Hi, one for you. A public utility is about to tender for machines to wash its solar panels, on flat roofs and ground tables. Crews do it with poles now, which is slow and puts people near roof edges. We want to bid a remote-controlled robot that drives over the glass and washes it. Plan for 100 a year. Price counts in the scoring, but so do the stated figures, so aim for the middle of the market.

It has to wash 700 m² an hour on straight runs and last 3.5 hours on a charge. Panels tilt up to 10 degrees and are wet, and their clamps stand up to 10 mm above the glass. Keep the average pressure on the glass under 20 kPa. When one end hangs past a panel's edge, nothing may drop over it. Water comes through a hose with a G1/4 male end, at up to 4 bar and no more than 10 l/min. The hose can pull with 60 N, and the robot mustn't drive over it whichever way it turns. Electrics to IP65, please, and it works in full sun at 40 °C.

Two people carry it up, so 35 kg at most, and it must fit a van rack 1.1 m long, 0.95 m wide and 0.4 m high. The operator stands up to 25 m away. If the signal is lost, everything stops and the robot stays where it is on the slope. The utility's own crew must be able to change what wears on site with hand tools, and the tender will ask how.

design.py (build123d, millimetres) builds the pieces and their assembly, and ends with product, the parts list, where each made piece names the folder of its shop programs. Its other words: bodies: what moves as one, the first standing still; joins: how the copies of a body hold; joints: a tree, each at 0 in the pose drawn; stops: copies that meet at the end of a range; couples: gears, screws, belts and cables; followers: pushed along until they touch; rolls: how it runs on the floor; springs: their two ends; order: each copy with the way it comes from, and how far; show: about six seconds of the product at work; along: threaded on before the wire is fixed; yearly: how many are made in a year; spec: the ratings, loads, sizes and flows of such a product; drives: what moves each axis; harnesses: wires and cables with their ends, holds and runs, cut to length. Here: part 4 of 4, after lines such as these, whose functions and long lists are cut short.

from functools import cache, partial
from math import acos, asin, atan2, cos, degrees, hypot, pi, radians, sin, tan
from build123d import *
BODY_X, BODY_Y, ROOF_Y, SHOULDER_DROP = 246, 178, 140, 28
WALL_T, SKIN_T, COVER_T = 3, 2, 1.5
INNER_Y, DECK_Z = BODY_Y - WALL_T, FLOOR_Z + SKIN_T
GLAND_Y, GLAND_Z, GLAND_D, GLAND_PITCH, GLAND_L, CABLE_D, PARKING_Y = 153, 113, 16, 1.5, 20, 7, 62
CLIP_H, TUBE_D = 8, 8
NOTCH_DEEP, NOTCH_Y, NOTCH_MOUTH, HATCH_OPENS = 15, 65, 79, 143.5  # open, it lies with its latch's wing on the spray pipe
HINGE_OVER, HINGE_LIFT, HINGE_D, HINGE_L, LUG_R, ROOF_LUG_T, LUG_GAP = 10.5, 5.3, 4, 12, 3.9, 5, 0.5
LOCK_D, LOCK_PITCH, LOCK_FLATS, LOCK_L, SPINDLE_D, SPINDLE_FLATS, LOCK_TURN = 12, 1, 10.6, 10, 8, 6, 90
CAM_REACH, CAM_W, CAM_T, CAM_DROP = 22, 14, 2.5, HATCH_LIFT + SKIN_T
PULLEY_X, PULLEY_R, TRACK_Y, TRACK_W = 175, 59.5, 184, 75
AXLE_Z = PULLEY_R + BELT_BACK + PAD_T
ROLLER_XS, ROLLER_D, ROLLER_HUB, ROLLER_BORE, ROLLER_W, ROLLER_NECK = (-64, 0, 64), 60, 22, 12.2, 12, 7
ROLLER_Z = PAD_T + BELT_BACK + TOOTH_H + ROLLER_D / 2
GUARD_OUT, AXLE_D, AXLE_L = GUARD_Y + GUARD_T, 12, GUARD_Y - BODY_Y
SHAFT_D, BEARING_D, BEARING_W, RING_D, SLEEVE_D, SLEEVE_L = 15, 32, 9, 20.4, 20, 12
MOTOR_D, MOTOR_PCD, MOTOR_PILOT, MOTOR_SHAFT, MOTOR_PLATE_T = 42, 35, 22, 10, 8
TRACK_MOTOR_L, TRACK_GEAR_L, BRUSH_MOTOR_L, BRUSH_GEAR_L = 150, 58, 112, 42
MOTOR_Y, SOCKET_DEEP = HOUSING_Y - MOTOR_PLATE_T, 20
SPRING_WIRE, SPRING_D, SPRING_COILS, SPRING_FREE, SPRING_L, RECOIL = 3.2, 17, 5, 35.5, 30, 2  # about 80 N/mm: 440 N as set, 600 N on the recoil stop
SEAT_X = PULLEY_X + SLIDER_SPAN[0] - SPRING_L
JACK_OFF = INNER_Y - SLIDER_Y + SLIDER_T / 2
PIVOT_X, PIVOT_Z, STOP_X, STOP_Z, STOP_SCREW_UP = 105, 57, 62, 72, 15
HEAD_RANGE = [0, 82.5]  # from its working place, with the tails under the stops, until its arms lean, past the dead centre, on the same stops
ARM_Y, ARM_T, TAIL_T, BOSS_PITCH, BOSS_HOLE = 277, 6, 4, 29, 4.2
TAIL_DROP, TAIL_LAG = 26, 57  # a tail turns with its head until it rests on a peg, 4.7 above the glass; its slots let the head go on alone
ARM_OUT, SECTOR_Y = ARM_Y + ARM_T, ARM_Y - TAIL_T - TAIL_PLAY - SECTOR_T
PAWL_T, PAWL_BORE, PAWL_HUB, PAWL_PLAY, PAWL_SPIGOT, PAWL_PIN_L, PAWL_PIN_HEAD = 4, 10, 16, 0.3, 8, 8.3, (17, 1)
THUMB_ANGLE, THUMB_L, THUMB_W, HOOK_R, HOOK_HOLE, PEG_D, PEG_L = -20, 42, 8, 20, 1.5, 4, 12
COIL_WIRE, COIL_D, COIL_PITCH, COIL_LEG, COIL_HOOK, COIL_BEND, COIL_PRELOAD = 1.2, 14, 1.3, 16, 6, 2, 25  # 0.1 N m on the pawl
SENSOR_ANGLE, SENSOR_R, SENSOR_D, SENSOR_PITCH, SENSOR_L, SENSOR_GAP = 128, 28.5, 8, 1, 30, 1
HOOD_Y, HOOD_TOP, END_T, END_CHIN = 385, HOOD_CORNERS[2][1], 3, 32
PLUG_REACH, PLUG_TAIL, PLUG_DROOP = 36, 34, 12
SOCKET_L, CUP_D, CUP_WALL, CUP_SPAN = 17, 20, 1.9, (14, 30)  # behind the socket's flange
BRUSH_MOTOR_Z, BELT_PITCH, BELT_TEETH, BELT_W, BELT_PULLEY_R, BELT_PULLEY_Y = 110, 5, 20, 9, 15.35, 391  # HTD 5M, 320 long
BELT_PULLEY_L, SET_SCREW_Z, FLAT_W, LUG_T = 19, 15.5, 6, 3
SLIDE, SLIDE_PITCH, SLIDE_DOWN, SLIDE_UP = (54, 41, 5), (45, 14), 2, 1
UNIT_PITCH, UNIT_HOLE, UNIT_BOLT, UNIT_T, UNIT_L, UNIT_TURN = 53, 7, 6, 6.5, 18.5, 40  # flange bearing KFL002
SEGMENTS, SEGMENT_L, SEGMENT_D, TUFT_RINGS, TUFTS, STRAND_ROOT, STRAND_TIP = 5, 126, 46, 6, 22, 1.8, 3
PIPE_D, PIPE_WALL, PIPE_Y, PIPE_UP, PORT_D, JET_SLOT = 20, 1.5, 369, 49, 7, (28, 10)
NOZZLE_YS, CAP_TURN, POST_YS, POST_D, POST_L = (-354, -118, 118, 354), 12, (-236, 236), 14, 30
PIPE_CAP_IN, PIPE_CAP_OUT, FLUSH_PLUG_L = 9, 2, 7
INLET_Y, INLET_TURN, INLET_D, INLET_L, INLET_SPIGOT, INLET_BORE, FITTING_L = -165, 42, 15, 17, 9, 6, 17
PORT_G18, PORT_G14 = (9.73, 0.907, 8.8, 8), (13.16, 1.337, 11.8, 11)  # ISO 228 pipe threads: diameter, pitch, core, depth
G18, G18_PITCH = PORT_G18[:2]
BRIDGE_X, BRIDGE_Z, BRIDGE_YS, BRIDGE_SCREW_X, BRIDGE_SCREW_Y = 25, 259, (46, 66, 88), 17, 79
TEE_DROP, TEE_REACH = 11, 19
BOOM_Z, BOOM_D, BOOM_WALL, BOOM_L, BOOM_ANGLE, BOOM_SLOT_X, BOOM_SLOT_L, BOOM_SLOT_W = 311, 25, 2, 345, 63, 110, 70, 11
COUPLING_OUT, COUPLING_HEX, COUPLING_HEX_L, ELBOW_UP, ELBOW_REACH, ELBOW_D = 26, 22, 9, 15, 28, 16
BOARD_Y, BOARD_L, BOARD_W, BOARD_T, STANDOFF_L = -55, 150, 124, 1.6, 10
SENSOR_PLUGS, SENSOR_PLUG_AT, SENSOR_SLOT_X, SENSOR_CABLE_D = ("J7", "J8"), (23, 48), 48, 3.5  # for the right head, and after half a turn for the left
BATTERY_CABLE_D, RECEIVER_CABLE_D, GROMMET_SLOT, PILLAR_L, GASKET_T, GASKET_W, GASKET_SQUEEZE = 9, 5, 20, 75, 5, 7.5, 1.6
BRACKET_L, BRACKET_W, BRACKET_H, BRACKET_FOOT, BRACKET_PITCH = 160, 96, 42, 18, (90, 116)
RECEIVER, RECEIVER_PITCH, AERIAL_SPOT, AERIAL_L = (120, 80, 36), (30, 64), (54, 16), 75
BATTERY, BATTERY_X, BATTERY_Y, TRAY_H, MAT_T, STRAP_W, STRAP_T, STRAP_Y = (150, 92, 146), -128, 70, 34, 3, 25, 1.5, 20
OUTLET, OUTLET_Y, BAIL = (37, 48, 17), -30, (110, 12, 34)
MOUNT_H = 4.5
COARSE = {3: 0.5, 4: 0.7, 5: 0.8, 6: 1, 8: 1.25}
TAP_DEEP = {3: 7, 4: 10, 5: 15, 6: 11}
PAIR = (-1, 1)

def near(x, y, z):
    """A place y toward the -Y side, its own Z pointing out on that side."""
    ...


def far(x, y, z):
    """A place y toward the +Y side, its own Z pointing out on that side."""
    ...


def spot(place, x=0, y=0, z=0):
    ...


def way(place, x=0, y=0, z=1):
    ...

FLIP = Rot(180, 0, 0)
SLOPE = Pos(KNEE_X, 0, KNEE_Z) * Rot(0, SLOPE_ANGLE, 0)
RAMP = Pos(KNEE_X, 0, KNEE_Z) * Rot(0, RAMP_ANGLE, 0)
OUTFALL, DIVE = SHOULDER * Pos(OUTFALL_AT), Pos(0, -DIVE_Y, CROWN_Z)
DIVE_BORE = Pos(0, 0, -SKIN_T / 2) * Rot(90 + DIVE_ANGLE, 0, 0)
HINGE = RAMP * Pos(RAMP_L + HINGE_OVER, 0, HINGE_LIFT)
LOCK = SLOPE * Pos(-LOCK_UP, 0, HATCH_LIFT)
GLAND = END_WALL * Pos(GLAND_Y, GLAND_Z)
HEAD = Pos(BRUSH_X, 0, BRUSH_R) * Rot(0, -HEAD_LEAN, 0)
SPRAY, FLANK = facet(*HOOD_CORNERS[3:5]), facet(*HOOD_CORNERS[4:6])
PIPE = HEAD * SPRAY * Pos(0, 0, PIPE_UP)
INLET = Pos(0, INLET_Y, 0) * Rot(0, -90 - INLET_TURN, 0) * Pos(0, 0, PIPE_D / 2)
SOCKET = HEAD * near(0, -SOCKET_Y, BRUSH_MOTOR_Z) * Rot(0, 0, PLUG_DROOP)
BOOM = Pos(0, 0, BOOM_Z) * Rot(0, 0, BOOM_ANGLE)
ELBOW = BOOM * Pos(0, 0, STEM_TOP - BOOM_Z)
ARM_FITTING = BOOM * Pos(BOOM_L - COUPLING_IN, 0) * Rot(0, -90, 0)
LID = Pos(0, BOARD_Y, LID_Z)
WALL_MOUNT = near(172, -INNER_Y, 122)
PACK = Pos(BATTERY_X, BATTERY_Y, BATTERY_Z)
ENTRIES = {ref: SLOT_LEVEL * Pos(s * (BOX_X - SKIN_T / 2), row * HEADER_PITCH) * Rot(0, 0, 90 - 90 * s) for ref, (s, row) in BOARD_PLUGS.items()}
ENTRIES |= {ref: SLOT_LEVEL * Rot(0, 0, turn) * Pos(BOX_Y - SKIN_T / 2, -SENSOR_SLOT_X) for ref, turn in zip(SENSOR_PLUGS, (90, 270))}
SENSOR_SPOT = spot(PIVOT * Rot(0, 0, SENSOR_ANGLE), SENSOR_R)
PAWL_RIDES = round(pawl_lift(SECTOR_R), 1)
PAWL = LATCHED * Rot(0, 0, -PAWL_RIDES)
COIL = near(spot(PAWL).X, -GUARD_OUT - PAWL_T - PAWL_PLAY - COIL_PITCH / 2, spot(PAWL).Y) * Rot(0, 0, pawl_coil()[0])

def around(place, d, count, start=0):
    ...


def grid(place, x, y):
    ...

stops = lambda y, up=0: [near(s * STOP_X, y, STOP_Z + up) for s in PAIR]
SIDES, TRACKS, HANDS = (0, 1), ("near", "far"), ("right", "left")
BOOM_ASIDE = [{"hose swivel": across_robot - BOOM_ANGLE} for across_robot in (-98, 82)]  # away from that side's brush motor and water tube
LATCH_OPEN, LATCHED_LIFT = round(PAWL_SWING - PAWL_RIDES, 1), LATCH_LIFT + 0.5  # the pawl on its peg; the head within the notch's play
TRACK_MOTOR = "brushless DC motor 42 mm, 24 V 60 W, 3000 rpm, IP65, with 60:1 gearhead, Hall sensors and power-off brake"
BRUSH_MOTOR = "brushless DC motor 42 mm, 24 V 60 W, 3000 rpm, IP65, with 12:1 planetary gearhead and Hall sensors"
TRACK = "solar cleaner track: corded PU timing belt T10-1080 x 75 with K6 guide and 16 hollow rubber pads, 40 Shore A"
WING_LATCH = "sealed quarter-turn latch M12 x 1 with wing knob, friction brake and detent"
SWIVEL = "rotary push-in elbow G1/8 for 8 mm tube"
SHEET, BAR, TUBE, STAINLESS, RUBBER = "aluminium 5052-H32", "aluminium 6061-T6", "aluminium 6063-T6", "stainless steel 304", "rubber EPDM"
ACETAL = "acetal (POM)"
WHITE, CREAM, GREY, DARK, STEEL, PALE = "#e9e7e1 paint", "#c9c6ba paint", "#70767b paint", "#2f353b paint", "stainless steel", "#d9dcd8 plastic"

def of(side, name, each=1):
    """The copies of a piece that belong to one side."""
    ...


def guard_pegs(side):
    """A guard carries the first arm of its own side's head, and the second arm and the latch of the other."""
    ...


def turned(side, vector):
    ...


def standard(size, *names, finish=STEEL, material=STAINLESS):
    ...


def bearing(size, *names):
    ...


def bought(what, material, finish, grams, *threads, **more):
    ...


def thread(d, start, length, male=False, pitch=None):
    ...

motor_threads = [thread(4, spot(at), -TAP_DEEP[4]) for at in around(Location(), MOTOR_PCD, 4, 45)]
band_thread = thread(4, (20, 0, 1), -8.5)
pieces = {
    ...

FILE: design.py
    **standard("ISO4026 M4x6", "Pulley set screw"),
    **standard("ISO10511 M3", "Latch plate nut"),
    **standard("ISO10511 M4", "Bracket nut"),
    **standard("ISO7040 M6", "Bearing nut"),
    **standard("ISO4035 M8x1", "Sensor nut"),
    **standard("ISO4035 M12x1", "Latch nut"),
    **standard("ISO4035 M16x1", "Socket nut"),
    **standard("CLINCH M4", "Apron nut", "Stem nut"),
    **standard("CLINCH M5", "Blanking nut"),
    **standard("CLINCH M6", "Handle nut"),
    **standard("STUD M4x10", "Stud"),
    **standard("STUD M5x15", "Axle stud"),
    **bearing(6002, "Drive bearing", "Idler bearing"),
    **bearing(6804, "Inner bearing"),
    **bearing(6803, "Mast bearing"),
    **standard("ORING 15x1", "Shaft O-ring", finish="black rubber", material=RUBBER),
    "Hinge screw": bought("socket shoulder screw 4 x 12, M3", STAINLESS, "blackened steel", 2.1, thread(3, (0, 0, 0), -ROOF_LUG_T, True)),
    "Pawl washer": bought("large washer ISO 7093 M4", STAINLESS, STEEL, 0.8),
    "Head sensor": bought("inductive proximity switch M8 x 1 x 30, flush, 3 mm, PNP normally open, 10 to 30 V 200 mA, IP68", STAINLESS, STEEL, 10, thread(SENSOR_D, (0, 0, 0), -SENSOR_L, True, SENSOR_PITCH)),
    "Circlip": bought("circlip DIN 471 17 x 1", "stainless spring steel 301", STEEL, 0.8, flexible=True),
    "Gland": bought("cable gland M16 x 1.5 for 4 to 8 mm, IP68", "PA6", "grey plastic", 6, thread(GLAND_D, (0, 0, 0), -8, True, GLAND_PITCH)),
    "Gland nut": bought("gland lock nut M16 x 1.5", "PA6", "grey plastic", 1.3, thread(GLAND_D, (0, 0, 0), 5, False, GLAND_PITCH)),
    "Heat pad": bought("self-adhesive thermal gap pad 14 x 25 x 10, 3 W/mK", "silicone", "grey rubber", 7),
    "Handle": bought("offset bridge handle, 145 mm between holes", "PA6-GF30", "#2b3036 plastic", 60),
    **{name: bought(f"slit slide-in grommet for {bore} mm cable, slot {GROMMET_SLOT} in 2 mm sheet, IP65", RUBBER, "black rubber", 5)
       for name, bore in (("Motor grommet", CABLE_D), ("Battery grommet", BATTERY_CABLE_D), ("Receiver grommet", RECEIVER_CABLE_D), ("Sensor grommet", SENSOR_CABLE_D))},
    "Sealing washer": bought("sealing washer 3 x 7 x 0.8", RUBBER, "black rubber", 0.1),
    "Standoff": bought("blind self-clinching standoff M3 x 10", STAINLESS, STEEL, 0.6, thread(3, (0, 0, STANDOFF_L), -6.5)),
    "Pillar": bought("hexagon spacer M3 x 75, male and female", BAR, "aluminium", 5, thread(3, (0, 0, 0), -6, True), thread(3, (0, 0, PILLAR_L), -TAP_DEEP[3])),
    "Parking clip": bought("self-adhesive clip for 8 mm tube or cable", "PA6", "white plastic", 1),
    "Roof grommet": bought("oval angled grommet for 8 mm tube, slot 34 x 14 in 2 mm sheet", RUBBER, "#d9dcd8 rubber", 2),
    "Wall grommet": bought("open grommet, bore 16, hole 20 in 3 mm sheet", "TPE", "#d9dcd8 rubber", 1),
    "Tie mount": bought("self-adhesive cable tie mount 19 x 19", "PA6", "white plastic", 1),
    "Hatch seal": bought("self-adhesive EPDM sponge lip strip 8 x 15", "foam", "black foam", 12),
    "Latch body": bought(WING_LATCH, STAINLESS, STEEL, 9, thread(LOCK_D, (0, 0, COVER_T), -COVER_T - LOCK_L, True, LOCK_PITCH)),
    "Latch wing": bought(WING_LATCH, STAINLESS, STEEL, 22, thread(4, (0, 0, 0.2 - CAM_DROP - CAM_T), TAP_DEEP[4])),
    "Latch cam": bought("ramped cam, 22 long, for a quarter-turn latch", STAINLESS, STEEL, 6),
    "Lip seal": bought("radial shaft seal 20 x 32 x 7", "rubber NBR", "black rubber", 5),
    "Key": bought("parallel key DIN 6885 A 5 x 5 x 32", STAINLESS, STEEL, 6),
    "Track motor": bought(TRACK_MOTOR, "steel", STEEL, 1050, *motor_threads),
    "Track motor shaft": bought(TRACK_MOTOR, "steel", STEEL, 25),
    "Track belt": bought(TRACK, "TPU", "#cfd1c8 rubber", 370),
    "Track pad": bought(TRACK, "rubber NR", "#241c1c rubber", 35),
    "Bent pad": bought(TRACK, "rubber NR", "#241c1c rubber", 35),
    "Flap tape": bought("self-adhesive hook-and-loop tape, 50 wide", "fabric", "black fabric", 25),
    "Flange bearing": bought("flange bearing KFL002, stainless insert", "zinc", "zinc", 55),
    "Flange bearing ring": bought("flange bearing KFL002, stainless insert", "stainless steel 420", "blackened steel", 25,
                                  {"male": False, "d": 4, "pitch": COARSE[4], "from": [11.5, 0, UNIT_L - 2.8], "to": [SHAFT_D / 2, 0, UNIT_L - 2.8]}),
    "Brush segment": bought("interlocking roller brush segment 146 x 126, bore 40, soft nylon bristles 0.25", "PP-GF30", "white plastic", 100),
    "Brush end": bought("interlocking flared end segment 146 x 30 for a roller brush, bore 40, soft nylon bristles 0.25", "PA6", "white plastic", 45, flexible=True),
    "Cross pin": bought("spring pin ISO 8752 4 x 45", STAINLESS, STEEL, 3),
    "Brush motor": bought(BRUSH_MOTOR, "steel", STEEL, 720, *motor_threads),
    "Brush motor shaft": bought(BRUSH_MOTOR, "steel", STEEL, 25),
    "Belt pulley": bought("timing pulley HTD 5M, 20 teeth, bore 10, two set screws", BAR, "aluminium", 27,
                          *[{**thread(4, (11 * x, 11 * y, SET_SCREW_Z), 0), "to": [x * MOTOR_SHAFT / 2, y * MOTOR_SHAFT / 2, SET_SCREW_Z]} for x, y in ((1, 0), (0, 1))]),
    "Brush belt": bought("timing belt HTD 320-5M-9", "rubber CR", "black rubber", 11),
    "Socket": bought("M17 panel socket, 8 pins, IP67", "brass C360", "nickel", 30, thread(16, (0, 0, 0), -17, True, 1), thread(17, (0, 0, 3), 11, True, 1)),
    "Potting": bought("two-part polyurethane potting resin", "resin", "black plastic", 3),
    "Plug": bought("M17 angled plug, 8 pins, IP67", "zinc", "nickel", 60, thread(17, (0, 0, 5), 9, False, 1)),
    **{name: bought("push-in fitting G1/8 for 8 mm tube", ACETAL, "dark grey plastic", 6, thread(G18, (0, 0, 0), -6, True, G18_PITCH)) for name in ("Push fitting", "Arm fitting")},
    "Nozzle saddle": bought("sprayer nozzle body, hinged clamp for 20 mm pipe, with EPDM seal", "PA6-GF30", "black plastic", 24, band_thread),
    **{name: bought(f"bayonet cap with {tip} tip, 0.8 l/min at 3 bar, and EPDM seal", ACETAL, "#d8141e plastic", 8)
       for name, tip in (("Nozzle cap", "120 degree flat-fan"), ("End nozzle cap", "off-centre flat-fan"))},
    "Flush plug": bought("blanking plug G1/4 with EPDM seal", "PA6-GF30", "black plastic", 3, thread(PORT_G14[0], (0, 0, 0), -FLUSH_PLUG_L, True, PORT_G14[1])),
    "Strainer": bought("push-in thimble strainer for a G1/4 port, 50 mesh", "PP", "blue plastic", 0.5),
    "Pipe clamp": bought("hinged clamp for 20 mm pipe with M5 stud", "PA6-GF30", "black plastic", 16, band_thread, thread(5, (0, 0, POST_L - PIPE_UP), -8, True)),
    "Tee": bought("push-in tee G1/8 for 8 mm tube", "stainless steel 316", STEEL, 28, thread(G18, (0, 0, 0), 6, True, G18_PITCH)),
    "Swivel base": bought(SWIVEL, "stainless steel 316", STEEL, 10, thread(G18, (0, 0, 0), -6, True, G18_PITCH)),
    "Swivel elbow": bought(SWIVEL, "stainless steel 316", STEEL, 28),
    "Receiver": bought("radio remote receiver 2.4 GHz, 24 V 2 W, IP65, with CAN output and 3 A stop contact", "ABS", "orange plastic", 220, *[thread(4, spot(at), -TAP_DEEP[4]) for at in grid(Location(), *RECEIVER_PITCH)]),
    "Battery": bought("lithium-ion battery pack 25.2 V 30 Ah, IP65, with protection board, thermistor, 25 A blade fuse under a cap, switch, gauge, handle and SB50 socket", "ABS", "#d8d4c8 paint", 3700),
    "Battery strap": bought("hook-and-loop strap, 25 wide", "fabric", "black fabric", 10),
}

bodies = {"chassis": ["Floor pan-1"],
          "hose arm": ["Mast sleeve-1", "Boom-1", "Arm cowl-1", "Cowl screw-1", "Coupling-1", "Strainer-1", "Arm fitting-1", "Coupling screw-1", "Swivel elbow-1", *of(0, "Mast bearing", 2)]}
joints = [{"name": "hose swivel", "type": "hinge", "on": "chassis", "moves": "hose arm", "at": [0, 0, BOOM_Z], "axis": [0, 0, 1]}]
joins, couples, drives, stops, followers, springs = [], [], [], [], [], []


def join(how, firsts, seconds):
    """Joins copies in pairs, or all of the first to the one second."""
    joins.extend([a, b, how] for a, b in zip(firsts, seconds * (len(firsts) // len(seconds))))


def hinge(side, name, on, copies, at, sense=1, **more):
    bodies[name] = copies
    joints.append({"name": name, "type": "hinge", "on": on, "moves": name, "at": turned(side, at), "axis": [0, sense, 0], **more})


def spring(side, name, moves, start, end):
    springs.append({"copy": of(side, name)[0], "from": ["chassis", turned(side, start)], "to": [moves, turned(side, end)]})


# All welds are TIG. Every screw without a lock nut is set with medium thread locker, which also seals its hole.
# The drive housings are bedded on the walls in non-setting sealant. The walls are masked from the coat where the idlers' liners slide.
join("weld", ["Roof-1", "Battery tray-1", *of(0, "Board wall", 2)], ["Floor pan-1"])
join("weld", ["Board wall-2"], ["Board wall-1"])
join("weld", of(0, "Crown plate", 2), ["Roof-1"])
join("weld", ["Boom-1"], ["Mast sleeve-1"])
join("press", of(0, "Standoff", 6) + of(0, "Apron nut", 8), ["Floor pan-1"])
join("press", of(0, "Stud", 4), ["Board cover-1"])
join("press", of(0, "Stem nut", 4), ["Bridge-1"])
join("press", of(0, "Mast bearing", 2), ["Mast sleeve-1"])
join("press", ["Strainer-1"], ["Coupling-1"])
join("glue", of(0, "Battery mat", 2), ["Battery tray-1"])
join("glue", ["Cover gasket-1"], ["Board cover-1"])
join("glue", of(0, "Heat pad", 4) + of(0, "Parking clip", 2), ["Floor pan-1"])
join("glue", of(0, "Hatch seal", 2), ["Roof-1"])
join("glue", of(0, "Tie mount", 2), ["Side wall-2", "Side wall-1"])

for side, track, hand in zip(SIDES, TRACKS, HANDS):
    own, lift = partial(of, side), 2 * side - 1
    join("weld", ["Floor pan-1", "Roof-1", *own("Wall rib", 2), *of(1 - side, "Sensor tube")], own("Side wall"))
    join("weld", own("Wall rib", 2), ["Floor pan-1"])
    join("weld", own("Roof lug", 2), ["Roof-1"])
    join("weld", own("Guard top"), own("Guard plate"))
    join("weld", own("Arm", 2) + own("Idle plate") + own("Drive plate") + own("Socket plate"), own("Hood"))
    join("weld", own("Cover lug", 2), own("Drive plate"))
    join("weld", own("Belt cover"), own("Motor cover"))
    join("weld", own("Inlet boss") + own("Pipe cap", 2), own("Spray pipe"))
    join("press", own("Handle nut", 2) + own("Blanking nut", 4) + own("Axle stud", 5), own("Side wall"))
    join("press", guard_pegs(side), own("Guard plate"))
    join("press", own("Liner pin"), own("Slider"))
    join("press", own("Drive bearing") + own("Inner bearing") + own("Lip seal"), own("Drive housing"))
    join("press", own("Idler bearing", 2), own("Idler hub"))
    join("press", own("Pivot bush", 2), own("Sector", 2))
    join("press", own("Pivot cap", 2), own("Pivot pin", 2))
    join("glue", own("Socket") + own("Potting cup"), own("Potting"))
    join("press", own("Cross pin", 2), own("Brush hub", 2))
    join("glue", own("Track pad", 10) + own("Bent pad", 6), own("Track belt"))
    join("clamp", own("Nozzle saddle", 4) + own("Pipe clamp", 2), own("Spray pipe"))
    join("snap", own("Nozzle cap", 2) + own("End nozzle cap", 2), own("Nozzle saddle", 4)[1:3] + own("Nozzle saddle", 4)[::3])  # a quarter-turn bayonet
    join("weld", own("Hatch lug", 2), own("Hatch"))
    join("glue", own("Type plate") + own("Flap tape"), own("Hood"))
    join("glue", own("Flap"), own("Flap tape"))  # the tape's two halves, which part by hand, are one piece

    middle = -TRACK_Y - TRACK_W / 2
    hinge(side, f"{track} track", "chassis", own("Drive pulley") + own("Drive shaft") + own("Drive sleeve") + own("Drive bearing ring") + own("Inner bearing ring") + own("Key")
          + own("Drive hub") + own("Hub screw", 8)[:4] + own("Drive washer") + own("Drive screw") + own("Track motor shaft"), (-PULLEY_X, middle, AXLE_Z))
    tensioner = f"{track} tensioner"
    bodies[tensioner] = [c for name in ("Idler axle", "Slider", "Axle liner", "Slider liner", "Liner pin", "Idler sleeve", "Idler washer", "Idler screw") for c in own(name)] + own("Idler bearing ring", 2)
    joints.append({"name": tensioner, "type": "slide", "on": "chassis", "moves": tensioner, "at": turned(side, (PULLEY_X, -BODY_Y, AXLE_Z)), "axis": turned(side, (-1, 0, 0)), "range": [0, RECOIL]})
    stops.append({"joint": tensioner, "at": 0, "between": own("Idler pulley") + own("Track belt")})
    stops.append({"joint": tensioner, "at": RECOIL, "between": own("Slider") + own("Spring seat")})
    spring(side, "Track spring", tensioner, *[(SEAT_X + x, JACK_OFF - INNER_Y, AXLE_Z) for x in (0, SPRING_L)])
    hinge(side, f"{track} idler", tensioner, own("Idler pulley") + own("Idler hub") + own("Hub screw", 8)[4:] + own("Idler bearing", 2), (PULLEY_X, middle, AXLE_Z))
    couples.append({"follows": f"{track} idler", "drive": f"{track} track", "between": own("Idler pulley") + own("Drive pulley"), "belt": own("Track belt")[0]})
    for k, (x, roller) in enumerate(zip(ROLLER_XS, own("Road roller", 3)), 1):
        hinge(side, f"{track} roller {k}", "chassis", [roller], (x, middle, ROLLER_Z))
        couples.append({"follows": f"{track} roller {k}", "drive": f"{track} track", "between": [roller] + own("Drive pulley"), "belt": own("Track belt")[0]})
    drives.append({"joint": f"{track} track", "by": own("Track motor") + own("Track motor shaft"), "rated": 6, "peak": 12, "speed": 300, "brake": True})

    head = {"Hood": 1, "Arm": 2, "Tail sleeve": 8, "Tail screw": 8, "Pivot bush": 2, "Idle plate": 1, "Drive plate": 1, "Socket plate": 1, "Cover lug": 2, "Motor cover": 1, "Belt cover": 1,
            "Cover screw": 4, "Type plate": 1, "Flap tape": 1, "Flap": 1, "Flange bearing": 2, "Bearing screw": 4, "Bearing nut": 4, "Brush motor": 1, "Brush motor screw": 4,
            "Brush belt": 1, "Socket": 1, "Socket nut": 1, "Plug": 1, "Spray pipe": 1, "Inlet boss": 1, "Push fitting": 1, "Pipe cap": 2, "Nozzle saddle": 4, "Nozzle cap": 2,
            "Pipe clamp": 2, "Band screw": 6, "Post": 2, "Post screw": 2, "Motor slide": 1, "Slide screw": 4, "Sector": 2, "End nozzle cap": 2,
            "Flush plug": 2, "Potting cup": 1, "Potting": 1}
    pulleys, set_screws = own("Belt pulley", 2), own("Pulley set screw", 4)
    # A head rests on its stops and rides up over clamps. It is lifted by hand to its latch, where the brush comes out, or on until it stands upright; its tails then stay behind on their pegs.
    hinge(side, f"{hand} head", "chassis", [c for name, each in head.items() for c in own(name, each)], (PIVOT_X, 0, PIVOT_Z), lift,
          range=HEAD_RANGE, holds_by=own("Pawl") + own("Sector", 2)[1:], after={**BOOM_ASIDE[side], f"{hand} latch": LATCH_OPEN})
    for k, (tail, peg, s) in enumerate(zip(own("Tail", 2), own("Rest peg", 2), PAIR)):
        name, driver = f"{hand} tail {k + 1}", own("Tail sleeve", 8)[4 * k]
        hinge(side, name, f"{hand} head", [tail], (PIVOT_X, s * ARM_Y, PIVOT_Z), -lift, range=[0, TAIL_LAG])
        stops.append({"joint": name, "at": 0, "between": [tail, driver]})
        followers.append({"joint": name, "between": [tail, peg], "toward": -1})
    hinge(side, f"{hand} latch", "chassis", own("Pawl"), (spot(PAWL).X, GUARD_OUT, spot(PAWL).Y), -lift, range=[-PAWL_RIDES, LATCH_OPEN], after={f"{hand} head": LATCHED_LIFT})
    stops.append({"joint": f"{hand} latch", "at": LATCH_OPEN, "between": own("Pawl") + own("Pawl peg")})
    hook = spot(PAWL * Rot(0, 0, THUMB_ANGLE), HOOK_R)
    spring(side, "Pawl spring", f"{hand} latch", spot(COIL, COIL_D / 2, COIL_LEG), (hook.X, GUARD_OUT + PAWL_T / 2, hook.Y))
    hinge(side, f"{hand} brush drive", f"{hand} head", own("Brush motor shaft") + pulleys[:1] + set_screws[:2], spot(HEAD, 0, HOOD_Y, BRUSH_MOTOR_Z), lift)
    hinge(side, f"{hand} brush", f"{hand} head", own("Brush core") + own("Brush hub", 2) + own("Brush segment", SEGMENTS) + own("Brush end", 2) + own("Idle stub") + own("Drive stub") + own("Cross pin", 2)
          + own("Brush screw", 2) + own("Flange bearing ring", 2) + own("Bearing set screw", 2) + pulleys[1:] + set_screws[2:], spot(HEAD), lift)
    couples.append({"follows": f"{hand} brush", "drive": f"{hand} brush drive", "between": pulleys[::-1], "belt": own("Brush belt")[0]})
    drives.append({"joint": f"{hand} brush drive", "by": own("Brush motor") + own("Brush motor shaft"), "rated": 1.8, "peak": 3.6, "speed": 1500})
    stops.append({"joint": f"{hand} head", "at": HEAD_RANGE[0], "between": [own("Tail", 2)[0], own("Buffer", 2)[1]]})
    stops.append({"joint": f"{hand} head", "at": HEAD_RANGE[1], "between": [own("Arm", 2)[0], own("Buffer", 2)[1]]})

    wing = f"{hand} wing"
    hinge(side, f"{hand} hatch", "chassis", own("Hatch") + own("Hatch lug", 2) + own("Latch plate") + own("Latch plate screw", 4) + own("Latch plate nut", 4) + own("Latch body")
          + own("Latch nut"), spot(HINGE), -lift, range=[0, HATCH_OPENS], holds_by=own("Latch cam") + ["Roof-1"], after={**BOOM_ASIDE[side], wing: LOCK_TURN})
    bodies[wing] = own("Latch wing") + own("Latch cam") + own("Cam screw")
    joints.append({"name": wing, "type": "hinge", "on": f"{hand} hatch", "moves": wing, "at": turned(side, spot(LOCK)), "axis": turned(side, way(LOCK)), "range": [0, LOCK_TURN],
                   "holds_by": own("Latch wing") + own("Latch body")})
    stops.extend({"joint": wing, "at": at, "between": own("Latch wing") + own("Latch body")} for at in (0, LOCK_TURN))
    stops.append({"joint": f"{hand} hatch", "at": HATCH_OPENS, "between": own("Hatch") + own("Nozzle saddle", 4)[1:2]})


def step(side, copies, *moves):
    """A step of the order; the moves lead from the copies' place outward."""
    return {"put": copies, **({"path": [turned(side, move) for move in moves]} if moves else {})}


def aside(side, name, steps, *moves):
    """A group that is built on the bench and then put in."""
    return [{"group": name, "steps": steps}, step(side, [f"@{name}"], *moves)]


OUT, IN, RISE = Vector(0, -1, 0), Vector(0, 1, 0), Vector(0, 0, 1)


def body_steps():
    put = partial(step, 0)
    walls = [aside(side, f"{TRACKS[side]} wall", [put(of(side, "Side wall")), step(side, of(side, "Blanking nut", 4) + of(side, "Handle nut", 2) + of(side, "Axle stud", 5), IN * 60),
                                                  step(side, of(side, "Wall rib", 2), IN * 60), step(side, of(1 - side, "Sensor tube"), OUT * 30)], OUT * 60) for side in SIDES]
    return [put(["Floor pan-1"]), put(of(0, "Standoff", 6), RISE * -20),
            *[step(side, of(side, "Apron nut", 4), (-30, 0, 0), RISE * 80) for side in SIDES],
            put(["Battery tray-1", "Board wall-1"], RISE * 150), put(["Board wall-2"], RISE * 150),
            *aside(0, "roof", [put(["Roof-1"]), put(of(0, "Crown plate", 2), RISE * -120),
                               *[step(side, of(side, "Roof lug", 2), way(RAMP) * 50) for side in SIDES]], RISE * 120),
            *walls[0], *walls[1]]


def track_steps(side):
    own, put, track = partial(of, side), partial(step, side), TRACKS[side]
    rings = lambda name, each=1: list(zip(own(name, each), own(f"{name} ring", each)))
    idlers, latch = rings("Idler bearing", 2), partial(of, 1 - side)  # each guard carries the latch of the other side's head
    hub_screws, from_wall = own("Hub screw", 8), (IN * 35, RISE * 62, IN * 55, RISE * 200)
    return [
        *aside(side, f"{track} slider", [put(own("Slider")), put(own("Liner pin"), OUT * 30), put(own("Slider liner"), OUT * 30)], IN * 20, RISE * 30, IN * 70, (-40, 0, 0), RISE * 200),
        *aside(side, f"{track} spring", [put(own("Spring seat")), put(own("Track spring"), (50, 0, 0))], (-46, 0, 0), *from_wall),
        *aside(side, f"{track} jack", [put(own("Jack block")), put(own("Jack screw"), (-50, 0, 0)), put(own("Jack nut"), (-30, 0, 0))], (-6, 0, 0), *from_wall),
        put(own("Jack block screw", 2), OUT * 30),
        *aside(side, f"{track} axle", [put(own("Idler axle")), put(own("Axle liner"), IN * 30)], OUT * 30), put(own("Roller axle", 3), OUT * 90),
        put(latch("Head sensor"), OUT * 40), put(latch("Sensor nut"), OUT * 30),
        *aside(side, f"{track} bearing block", [
            put(own("Drive housing")), put(list(*rings("Drive bearing")), OUT * 40), put(list(*rings("Inner bearing")), IN * 50),
            put(own("Lip seal"), OUT * 30), put(own("Drive shaft"), IN * 130), put(own("Shaft O-ring"), OUT * 80), put(own("Drive sleeve"), OUT * 80)], IN * 140, RISE * 250),
        *aside(side, f"{track} motor", [put(own("Track motor") + own("Track motor shaft")), put(own("Motor plate"), OUT * 40), put(own("Track motor screw", 4), OUT * 40)], IN * 45, RISE * 250),
        put(own("Housing screw", 4), OUT * 100), put(own("Key"), (10, 0, 0), OUT * 80),
        *aside(side, f"{track} drive wheel", [put(own("Drive pulley")), put(own("Drive hub"), IN * 70), put(hub_screws[:4], IN * 40)], OUT * 100),
        put(own("Drive washer"), OUT * 30), put(own("Drive screw"), OUT * 40),
        *aside(side, f"{track} idler", [put(own("Idler hub")), put(list(idlers[0]), OUT * 40), put(own("Idler sleeve"), IN * 80), put(list(idlers[1]), IN * 50),
                                        put(own("Idler pulley"), OUT * 70), put(hub_screws[4:], IN * 40)], OUT * 100),
        put(own("Idler washer"), OUT * 30), put(own("Idler screw"), OUT * 110), put(own("Road roller", 3), OUT * 100),
        put(own("Track belt") + own("Track pad", 10) + own("Bent pad", 6), OUT * 100),  # the idler is slackened for this, then jacked out against its spring
        put(own("Guard spacer", 2), OUT * 100),
        *aside(side, f"{track} guard", [
            put(own("Guard plate")), put(own("Guard top"), IN * 30), put(guard_pegs(side) + own("Stop block", 2), OUT * 30), put(own("Nut plate", 2), IN * 100), put(own("Stop block screw", 2), OUT * 30),
            put(latch("Pawl"), OUT * 30), put(latch("Pawl spring"), OUT * 30), put(latch("Pawl pin"), OUT * 30), put(latch("Pawl washer"), IN * 100), put(latch("Pawl screw"), IN * 100)], OUT * 100),
        put(own("Guard screw", 3), OUT * 30),
        put(own("Blanking plate", 2), OUT * 110), put(own("Blanking screw", 4), OUT * 110), put(own("Handle"), OUT * 110), put(own("Handle screw", 2), OUT * 110),
        put(own("Roof grommet"), RISE * 30), put(own("Wall grommet"), way(OUTFALL) * 30), put(own("Gland"), (-10, 0, 0), OUT * 60, (-60, 0, 0), RISE * 200),
        put(own("Gland nut") + own("Parking clip") + own("Apron"), (30, 0, 0)), put(own("Apron screw", 4), (30, 0, 0))]


def bay_steps():
    put = partial(step, 0)
    by_hatch = (IN * 10, (128.3, 0, 0), RISE * 200)
    lid = [put(["Board cover-1"]), put(of(0, "Stud", 4), RISE * -20), put(["Cover gasket-1"], RISE * -20),
           *aside(0, "radio", [put(["Bracket-1"]), put(["Receiver-1"], RISE * -150), put(of(0, "Receiver screw", 4), RISE * 40)], RISE * 30), put(of(0, "Bracket nut", 4), RISE * 60)]
    return [*[step(side, of(side, "Tie mount"), OUT * 70, RISE * 150) for side in SIDES],
            put(of(0, "Heat pad", 4), RISE * 250), put(["Control board-1"], RISE * 90, *by_hatch), put(of(0, "Pillar", 4) + of(0, "Board screw", 2), RISE * 250),
            put(["Battery grommet-1", "Receiver grommet-1", *of(0, "Motor grommet", 4), *of(0, "Sensor grommet", 2)], RISE * 200),
            *aside(0, "board cover", lid, RISE * 12, *by_hatch), put(of(0, "Sealing washer", 4), RISE * 200), put(of(0, "Board cover screw", 4), RISE * 200),
            put(of(0, "Battery mat", 2), RISE * 250)]


def battery_steps():
    return [step(0, ["Battery-1"], RISE * 250), {"put": ["Battery strap-1"], "in_place": "threaded"}]  # it lies open in the tray before the pack goes in


def hatch_steps(side):
    own, put, up = partial(of, side), partial(step, side), way(SLOPE)
    hatch = [put(own("Hatch")), put(own("Hatch lug", 2), up * -90), put(own("Latch plate"), up * 30), put(own("Latch plate screw", 4), up * 40), put(own("Latch plate nut", 4), up * -90),
             put(own("Latch body") + own("Latch wing"), up * 40), *[put(own(name), up * -90) for name in ("Latch nut", "Latch cam", "Cam screw")]]
    return [put(own("Hatch seal"), RISE * 80), *aside(side, f"{HANDS[side]} hatch", hatch, way(SLOPE, 10, 0, 0), up * 90),
            *[put([screw], along * 60) for screw, along in zip(own("Hinge screw", 2), (OUT, IN))]]


def bridge_steps():
    put = partial(step, 0)
    return [*aside(0, "bridge", [put(["Bridge-1"]), put(of(0, "Stem nut", 4), RISE * -40), put(["Mast stem-1"], RISE * 30), put(["Tee-1"], RISE * -50), put(of(0, "Stem screw", 4), RISE * 90)], RISE * 60),
            put(of(0, "Bridge screw", 4), RISE * 110)]


def mast_steps():
    put, bearings = partial(step, 0), list(zip(of(0, "Mast bearing", 2), of(0, "Mast bearing ring", 2)))
    return [*aside(0, "hose arm", [put(["Mast sleeve-1"]), put(["Boom-1"], way(BOOM, 30, 0, 0)), put(list(bearings[0]), RISE * -20), put(["Mast spacer-1"], RISE * 50),
                                   put(list(bearings[1]), RISE * 20), *aside(0, "coupling", [put(["Coupling-1"]), put(["Arm fitting-1"], way(ARM_FITTING) * 20)], way(BOOM, 60, 0, 0)),
                                   put(["Strainer-1"], way(BOOM, 40, 0, 0))], RISE * 60),
            put(["Circlip-1"], RISE * 20), put(["Swivel base-1", "Swivel elbow-1"], RISE * 30), put(["Arm cowl-1"], way(BOOM, BOOM_L, 0, 0)), put(["Cowl screw-1", "Coupling screw-1"], RISE * -15)]


def head_steps(side):
    own, put, hand = partial(of, side), partial(step, side), HANDS[side]
    up, ahead, jet = way(HEAD), way(HEAD, 1, 0, 0), way(PIPE)
    saddles, clamps = own("Nozzle saddle", 4), own("Pipe clamp", 2)
    ends = lambda name, travel, each=1: [put(own(name, 2 * each)[k * each:][:each], along * travel) for k, along in enumerate((OUT, IN))]
    rings = lambda name, travel, *then: [put([own(name, 2)[k], own(f"{name} ring", 2)[k]], along * travel, *then) for k, along in enumerate((OUT, IN))]
    spray_bar = [put(own("Spray pipe")), put(own("Inlet boss"), way(PIPE * INLET) * 30), *ends("Pipe cap", 30), *ends("Flush plug", 30), put(own("Push fitting"), way(PIPE * INLET) * 30),
                 put(clamps[:1] + saddles[:1], OUT * 160), put(clamps[1:] + saddles[1:], IN * 520),  # they open and are shut round the pipe
                 put(own("Band screw", 6), jet * 40), put(own("Nozzle cap", 2) + own("End nozzle cap", 2), jet * -30), put(own("Post", 2), jet * -40)]
    brush = [put(own("Brush core")), *[put([segment], IN * 750) for segment in own("Brush segment", SEGMENTS)], *ends("Brush end", 60), *ends("Brush hub", 60),
             put(own("Cross pin", 2), up * -110)]
    motor = [put(own("Brush motor") + own("Brush motor shaft")), put(own("Motor slide"), IN * 40), put(own("Brush motor screw", 4), IN * 40)]
    head = [put(own("Hood")), put(own("Idle plate"), OUT * 30), put(own("Drive plate"), IN * 30), put(own("Cover lug", 2), IN * 30), put(own("Socket plate"), up * 60), put(own("Arm", 2), (-60, 0, 30)),
            *ends("Tail", -20), *ends("Tail sleeve", -20, 4), *ends("Sector", -20), *ends("Pivot bush", -30), *ends("Tail screw", 120, 4),
            put(own("Socket"), OUT * 40, up * 60), put(own("Socket nut"), IN * 30, up * 60),
            *aside(side, f"{hand} brush motor", motor, OUT * 28, up * 80), put(own("Potting cup"), IN * 20), {"put": own("Potting"), "in_place": "poured"},
            *rings("Flange bearing", -20, up * -80), *ends("Bearing screw", 50, 2),
            *[put(own("Bearing nut", 4)[2 * k:][:2], along * 30, up * -80) for k, along in enumerate((IN, OUT))],
            put(own("Type plate"), up * 60), put(own("Flap tape"), way(HEAD * FLANK) * 40), put(own("Flap"), way(HEAD * FLANK) * 40),
            *aside(side, f"{hand} spray bar", spray_bar, jet * 80), put(own("Post screw", 2), jet * -160),
            put(own("Idle stub"), OUT * 70), put(own("Drive stub"), IN * 90), *aside(side, f"{hand} brush", brush, up * -180),
            put(own("Brush screw", 2), up * -110), put(own("Bearing set screw", 2), up * -90),
            *aside(side, f"{hand} belt drive", [put(own("Brush belt")), *[put([pulley], up * s * 30, IN * 40) for pulley, s in zip(own("Belt pulley", 2), PAIR)]], IN * 40),
            *[put([screw], move) for screw, move in zip(own("Pulley set screw", 4), (up * 60, ahead * 100, up * -90, ahead * -100))],
            put(own("Slide screw", 4), IN * 40),  # tightened while the motor is lifted against the belt
            *aside(side, f"{hand} cover", [put(own("Motor cover")), put(own("Belt cover"), IN * 40)], IN * 30, up * 200),
            put(own("Cover screw", 4)[:2], ahead * -90), put(own("Cover screw", 4)[2:3], ahead * 15, up * 60), put(own("Cover screw", 4)[3:], ahead * 90)]
    return [*aside(side, f"{hand} head", head, (-3, 0, 0), RISE * -60, (300, 0, 0)), *ends("Pivot pin", 160), *ends("Pivot screw", 160), *ends("Pivot cap", 160), put(own("Plug"), OUT * 20, up * 100)]


def stop_steps(side):
    return [step(side, of(side, name, 2), OUT * 160) for name in ("Buffer", "Stop pin", "Stop screw")]


# Electrics
# Battery rail: 25.2 V through the main switch and the 25 A main fuse on top of the pack, by the battery lead to J1 (30 A). Full load is 13.5 A; all limits together, for seconds, 23.7 A.
# Logic rails: 24 V behind a 2 A fuse for receiver and stop loop; 5 V 1 A from a step-down module; 3.3 V for controller and CAN port.
#   Each motor's Hall sensors take their 5 V through a 0.1 A resettable fuse and a blocking diode, so a short to ground or to a phase stays in that cable.
# Head sensors: in series from J7 to J8, behind a 0.1 A resettable fuse, they hold the relay K2 in while both heads are down. Lifting either head stops the robot without the remote.
# Stop loop RUN: 24 V through the receiver's stop contact, which the remote's stop button or a lost signal opens, and through K2. It feeds the stop relay's coil, both brakes and the precharge,
#   and enables the drivers: without it all bridges float, the motor rail is cut and the brakes set, whatever the controller does. After a break only the remote's start button arms it again.
# Motor rail VM: precharged from RUN through 47 ohms, then closed by the 30 A stop relay. It has its own clamp; the controller reads it, and won't start on a welded contact.
# Track motors: 3.2 A, limited to 5 A for the gearhead's 12 N m, each from an 8 A driver by its lead to J2 or J3, which also carries its Hall sensors and, behind a 0.5 A fuse, its brake.
# Brush motors: 3.2 A, limited to 6.5 A, from J4 and J5 by a grey cable, plug, potted socket and lead. The receiver's lead goes to J6.
# Running time: 340 W is all four motors at their rating. Cleaning takes 130 W: tracks 60 (75 N at 0.32 m/s), brushes 52 (0.5 N m each, as the stops carry the heads),
#   brakes 13, logic 5. A hose that pulls 60 N all the time adds 48 W; nine tenths of the pack's 756 Wh then last 3.8 h. A thermistor on the board cuts the limits back when the bay passes 55 C.

VOLTS, MOTOR_LEAD_IN, RECEIVER_PINS = 25.2, 64, ["+24V", "GND", "CANH", "CANL", "+24V", "REMOTE"]
SENSOR_PINS = (["SENSORS", "GND", "RIGHT_DOWN"], ["RIGHT_DOWN", "GND", "BOTH_DOWN"])
MOTOR_CORES = [("yellow", 3.2), ("green", 3.2), ("blue", 3.2), ("red", 0.03), ("white", 0.01), ("grey", 0.01), ("violet", 0.01), ("black", 0.03), ("orange", 0.25), ("brown", 0.25)]


def motor_pins(name, brake=False):
    """The nets of a motor's plug, from pin 1 on."""
    own = lambda *signals: [f"{name.upper()}_{signal}" for signal in signals]
    return [*own("U", "V", "W", "5V", "HA", "HB", "HC"), "GND"] + own("COIL", "BRAKE") * brake


def motor_cores(nets):
    return [[net, str(pin), str(pin), f"{colour} {0.75 if amps > 1 else 0.14} mm2", amps] for pin, (net, (colour, amps)) in enumerate(zip(nets, MOTOR_CORES), 1)]


def end(side, copy, by, place, out=(0, 0, 1), **more):
    return {"on": copy, "by": by, "at": turned(side, spot(place)), "out": turned(side, way(place, *out)), **more}


def hold(side, place, along=(1, 0, 0), **by):
    return {**by, "at": turned(side, spot(place)), "along": turned(side, way(place, *along))}


def board_cable(name, ref, grommet, inside, run, far_end, kind, d, cores, **holds):
    """From a plug of the board, with that length inside the box, through its grommet in the wall and along the run.
    A cable that leaves the body gets its board plug's housing after it has passed the gland or the sensor's tube."""
    plug = {"board": "Control board-1", "ref": ref, "keyed": "by its grommet", "fitted_in_place": "outlet" in holds or ref in SENSOR_PLUGS}
    return {"name": name, "after": grommet, "ends": {"board": plug, "unit": far_end},
            "holds": {"box": hold(0, ENTRIES[ref], by=grommet), **holds},
            "runs": [["board", inside, "box", *run, "unit"]], "cables": [{"kind": kind, "d": d, "from": "board", "to": "unit", "cores": cores}]}


def tube(name, after, ends, holds, run):
    return {"name": name, "after": after, "ends": ends, "holds": holds, "runs": [run], "cables": [{"kind": "clear soft PU hose 8x5", "d": TUBE_D, "from": run[0], "to": run[-1]}]}


def side_harnesses(side):
    track, hand, one = TRACKS[side], HANDS[side], lambda name: of(side, name)[0]
    via, nets, tied = (lambda *points: [turned(side, p) for p in points]), motor_pins(hand), Pos(0, 0, MOUNT_H + CABLE_D / 2)
    cups = SOCKET * Pos(0, 0, -SOCKET_L) * FLIP
    return [
        board_cable(f"{track.title()} track cable", f"J{2 + side}", f"Motor grommet-{1 + side}", MOTOR_LEAD_IN, [110 if side else 100],
                    end(side, one("Track motor"), "lead", near(MOTOR_D / 2 - PULLEY_X, MOTOR_Y - TRACK_MOTOR_L + 10, AXLE_Z), (1, 0, 0)),
                    "3x0.75 + 7x0.14 black flexible PUR cable", CABLE_D, motor_cores(motor_pins(track, True))),
        board_cable(f"{hand.title()} brush cable", f"J{4 + side}", f"Motor grommet-{3 + side}", MOTOR_LEAD_IN,
                    [135 if side else 240, "wall", 71, "outlet", 360, *via((270, 130, 92), (268, 85, 72), (274, 58, 98), (280, 85, 124), (284, 130, 126))],
                    end(side, one("Socket"), "M17 8", SOCKET * Pos(-PLUG_TAIL, 0, PLUG_REACH), (-1, 0, 0), drawn=one("Plug"), after=one("Plug")),
                    "3x0.75 + 5x0.14 grey flexible PUR cable", CABLE_D, motor_cores(nets), wall=hold(side, WALL_MOUNT * tied, tie=one("Tie mount")),
                    outlet=hold(side, GLAND * Pos(0, 0, -8), (0, 0, 1), by=one("Gland"))),
        {"name": f"{hand.title()} brush lead", "after": f"@{hand} brush motor",
         "ends": {"socket": end(side, one("Socket"), "solder", cups, pins={str(pin): turned(side, spot(at)) for pin, at in enumerate(around(cups, 9, len(nets)), 1)}),
                  "motor": end(side, one("Brush motor"), "lead", HEAD * near(0, BRUSH_MOTOR_L + SLIDE[2] - HOOD_Y, BRUSH_MOTOR_Z))},
         "runs": [["socket", 55, "motor"]], "wires": [[net, f"socket.{pin}", f"motor.{pin}", wire, amps] for net, pin, _, wire, amps in motor_cores(nets)]},
        board_cable(f"{hand.title()} sensor cable", SENSOR_PLUGS[side], one("Sensor grommet"), 70, [147 if side else 250, *via((SENSOR_SPOT.X, INNER_Y - 5, SENSOR_SPOT.Y))],
                    end(side, one("Head sensor"), "lead", far(SENSOR_SPOT.X, SECTOR_Y - SENSOR_GAP - SENSOR_L, SENSOR_SPOT.Y), (0, 0, -1)), "3x0.14 black PUR cable", SENSOR_CABLE_D,
                    [[net, str(pin), str(pin), colour, 0.03] for pin, (net, colour) in enumerate(zip(SENSOR_PINS[side], ("brown", "blue", "black")), 1)]),
        # One unbroken tube: into the roof beside the bridge, through the bay in a hanging loop, which is the raised head's slack, and out below the hatch's corner
        tube(f"{hand.title()} water tube", "Tee-1",
             {"tee": end(side, "Tee-1", "fitting", near(0, TEE_REACH, BRIDGE_Z - TEE_DROP)),
              "bar": end(side, one("Push fitting"), "fitting", PIPE * INLET * Pos(0, 0, INLET_L + FITTING_L), after="@bridge")},
             {"roof": hold(side, DIVE * DIVE_BORE, (0, 0, 1), by=one("Roof grommet"), after="@bridge")},
             ["tee", 90, "roof", 650, *via((0, -135, 185), (25, -135, 95), (80, -133, 65), (128, -130, 100), (155, -130, 150), spot(OUTFALL, -20, 0, -20),
                                           spot(OUTFALL, 0, 0, -WALL_T / 2), (250, -172, 155), (310, -178, 160)), "bar"])]


harnesses = [
    board_cable("Battery cable", "J1", "Battery grommet-1", 57, [165],
                end(0, "Battery-1", "SB50", PACK * Pos(0, OUTLET_Y - OUTLET[1] / 2, BATTERY[2] + OUTLET[2] / 2), (0, -1, 0), row=[1, 0, 0], after="@bridge"),
                "2x3.3 black silicone cable", BATTERY_CABLE_D, [["VBAT", "2", "1", "red", 13.5], ["GND", "1", "2", "black", 13.5]]),
    board_cable("Receiver cable", "J6", "Receiver grommet-1", 70, [150], end(0, "Receiver-1", "lead", LID * Pos(RECEIVER[0] / 2, 0, BRACKET_H - RECEIVER[2] / 2), (1, 0, 0), after="@board cover"),
                "6x0.25 black twisted-pair cable", RECEIVER_CABLE_D,
                [[net, str(pin), str(pin), colour, 0.1] for pin, (net, colour) in enumerate(zip(RECEIVER_PINS, ("red", "black", "yellow", "green", "orange", "white")), 1)]),
    tube("Arm tube", "Boom-1",
         {"coupling": end(0, "Arm fitting-1", "fitting", ARM_FITTING * Pos(0, 0, FITTING_L)),
          "elbow": end(0, "Swivel elbow-1", "fitting", ELBOW * Pos(ELBOW_REACH, 0, ELBOW_UP), (1, 0, 0), after="Swivel elbow-1")},
         {}, ["coupling", 290, *[turned(0, spot(BOOM, BOOM_SLOT_X + x, 0, z)) for x, z in ((50, -3), (0, BOOM_D / 2))], "elbow"]),
    *side_harnesses(0), *side_harnesses(1)]

flows = [{"of": "water", "bar": 4, "in": turned(0, inlet), "out": turned(0, outlet), "bore": bore} for inlet, outlet, bore in (
    (spot(ELBOW, ELBOW_REACH - 2, 0, ELBOW_UP), (0, 2 - TEE_REACH, BRIDGE_Z - TEE_DROP), 4),
    (spot(PIPE * INLET, 0, 0, INLET_L + FITTING_L - 2), spot(PIPE, 0, NOZZLE_YS[1], -44), 1.2))]

product = {
    "name": "Tracked solar panel cleaning robot",
    "yearly": 100,
    "pieces": pieces, "bodies": bodies, "joins": joins, "joints": joints, "couples": couples, "stops": stops, "followers": followers,
    "springs": springs, "drives": drives, "harnesses": harnesses,
    "rolls": {"along": [1, 0, 0], "wheels": [[f"{TRACKS[side]} track", *of(side, "Drive pulley")] for side in SIDES]},
    "order": [*body_steps(), *track_steps(0), *track_steps(1), *bay_steps(), *battery_steps(), *head_steps(0), *head_steps(1), *stop_steps(0), *stop_steps(1),
              *bridge_steps(), *hatch_steps(0), *hatch_steps(1), *mast_steps()],
    "show": [{"move": {"roll": 500, "right brush drive": 2160, "left brush drive": 2160, "hose swivel": 90}, "seconds": 2, "steady": True},
             {"move": {"roll": 0, "right brush drive": 4320, "left brush drive": 4320, **BOOM_ASIDE[0]}, "seconds": 2, "steady": True},
             {"move": {"right wing": LOCK_TURN}, "seconds": 0.2},
             {"move": {"right hatch": HATCH_OPENS}, "seconds": 0.6},
             {"move": {"right hatch": 0}, "seconds": 0.5},
             {"move": {"right wing": 0, "right head": LATCHED_LIFT, "left head": 10}, "seconds": 0.6},
             {"move": {"right latch": -PAWL_RIDES}, "seconds": 0.2},
             {"move": {"right latch": LATCH_OPEN}, "seconds": 0.2},
             {"move": {"right head": HEAD_RANGE[1]}, "seconds": 0.7},
             {"move": {"right head": 0, "left head": 0}, "seconds": 0.8},
             {"move": {"right latch": 0}, "seconds": 0.2}],
    # run_hours is at mean_watts, the draw while cleaning with the hose pulling 60 N. IP65 is that of the board's box and of the bought electric units; the bay round them is splash-proof and drained
    "spec": {"grams": 31000, "volts": VOLTS, "watts": 340, "mean_watts": 178, "ip": 65, "run_hours": 3.8, "mates": [["Coupling-1", "G1/4"]], "flows": flows,
             "loads": [{"on": "Coupling-1", "newtons": 60, "way": [0, 0, -1]}, {"in": "Spray pipe-1", "bar": 4},
                       *[{"on": handle, "newtons": 310, "way": [0, 0, 1]} for handle in of(0, "Handle", 2)]]},
}
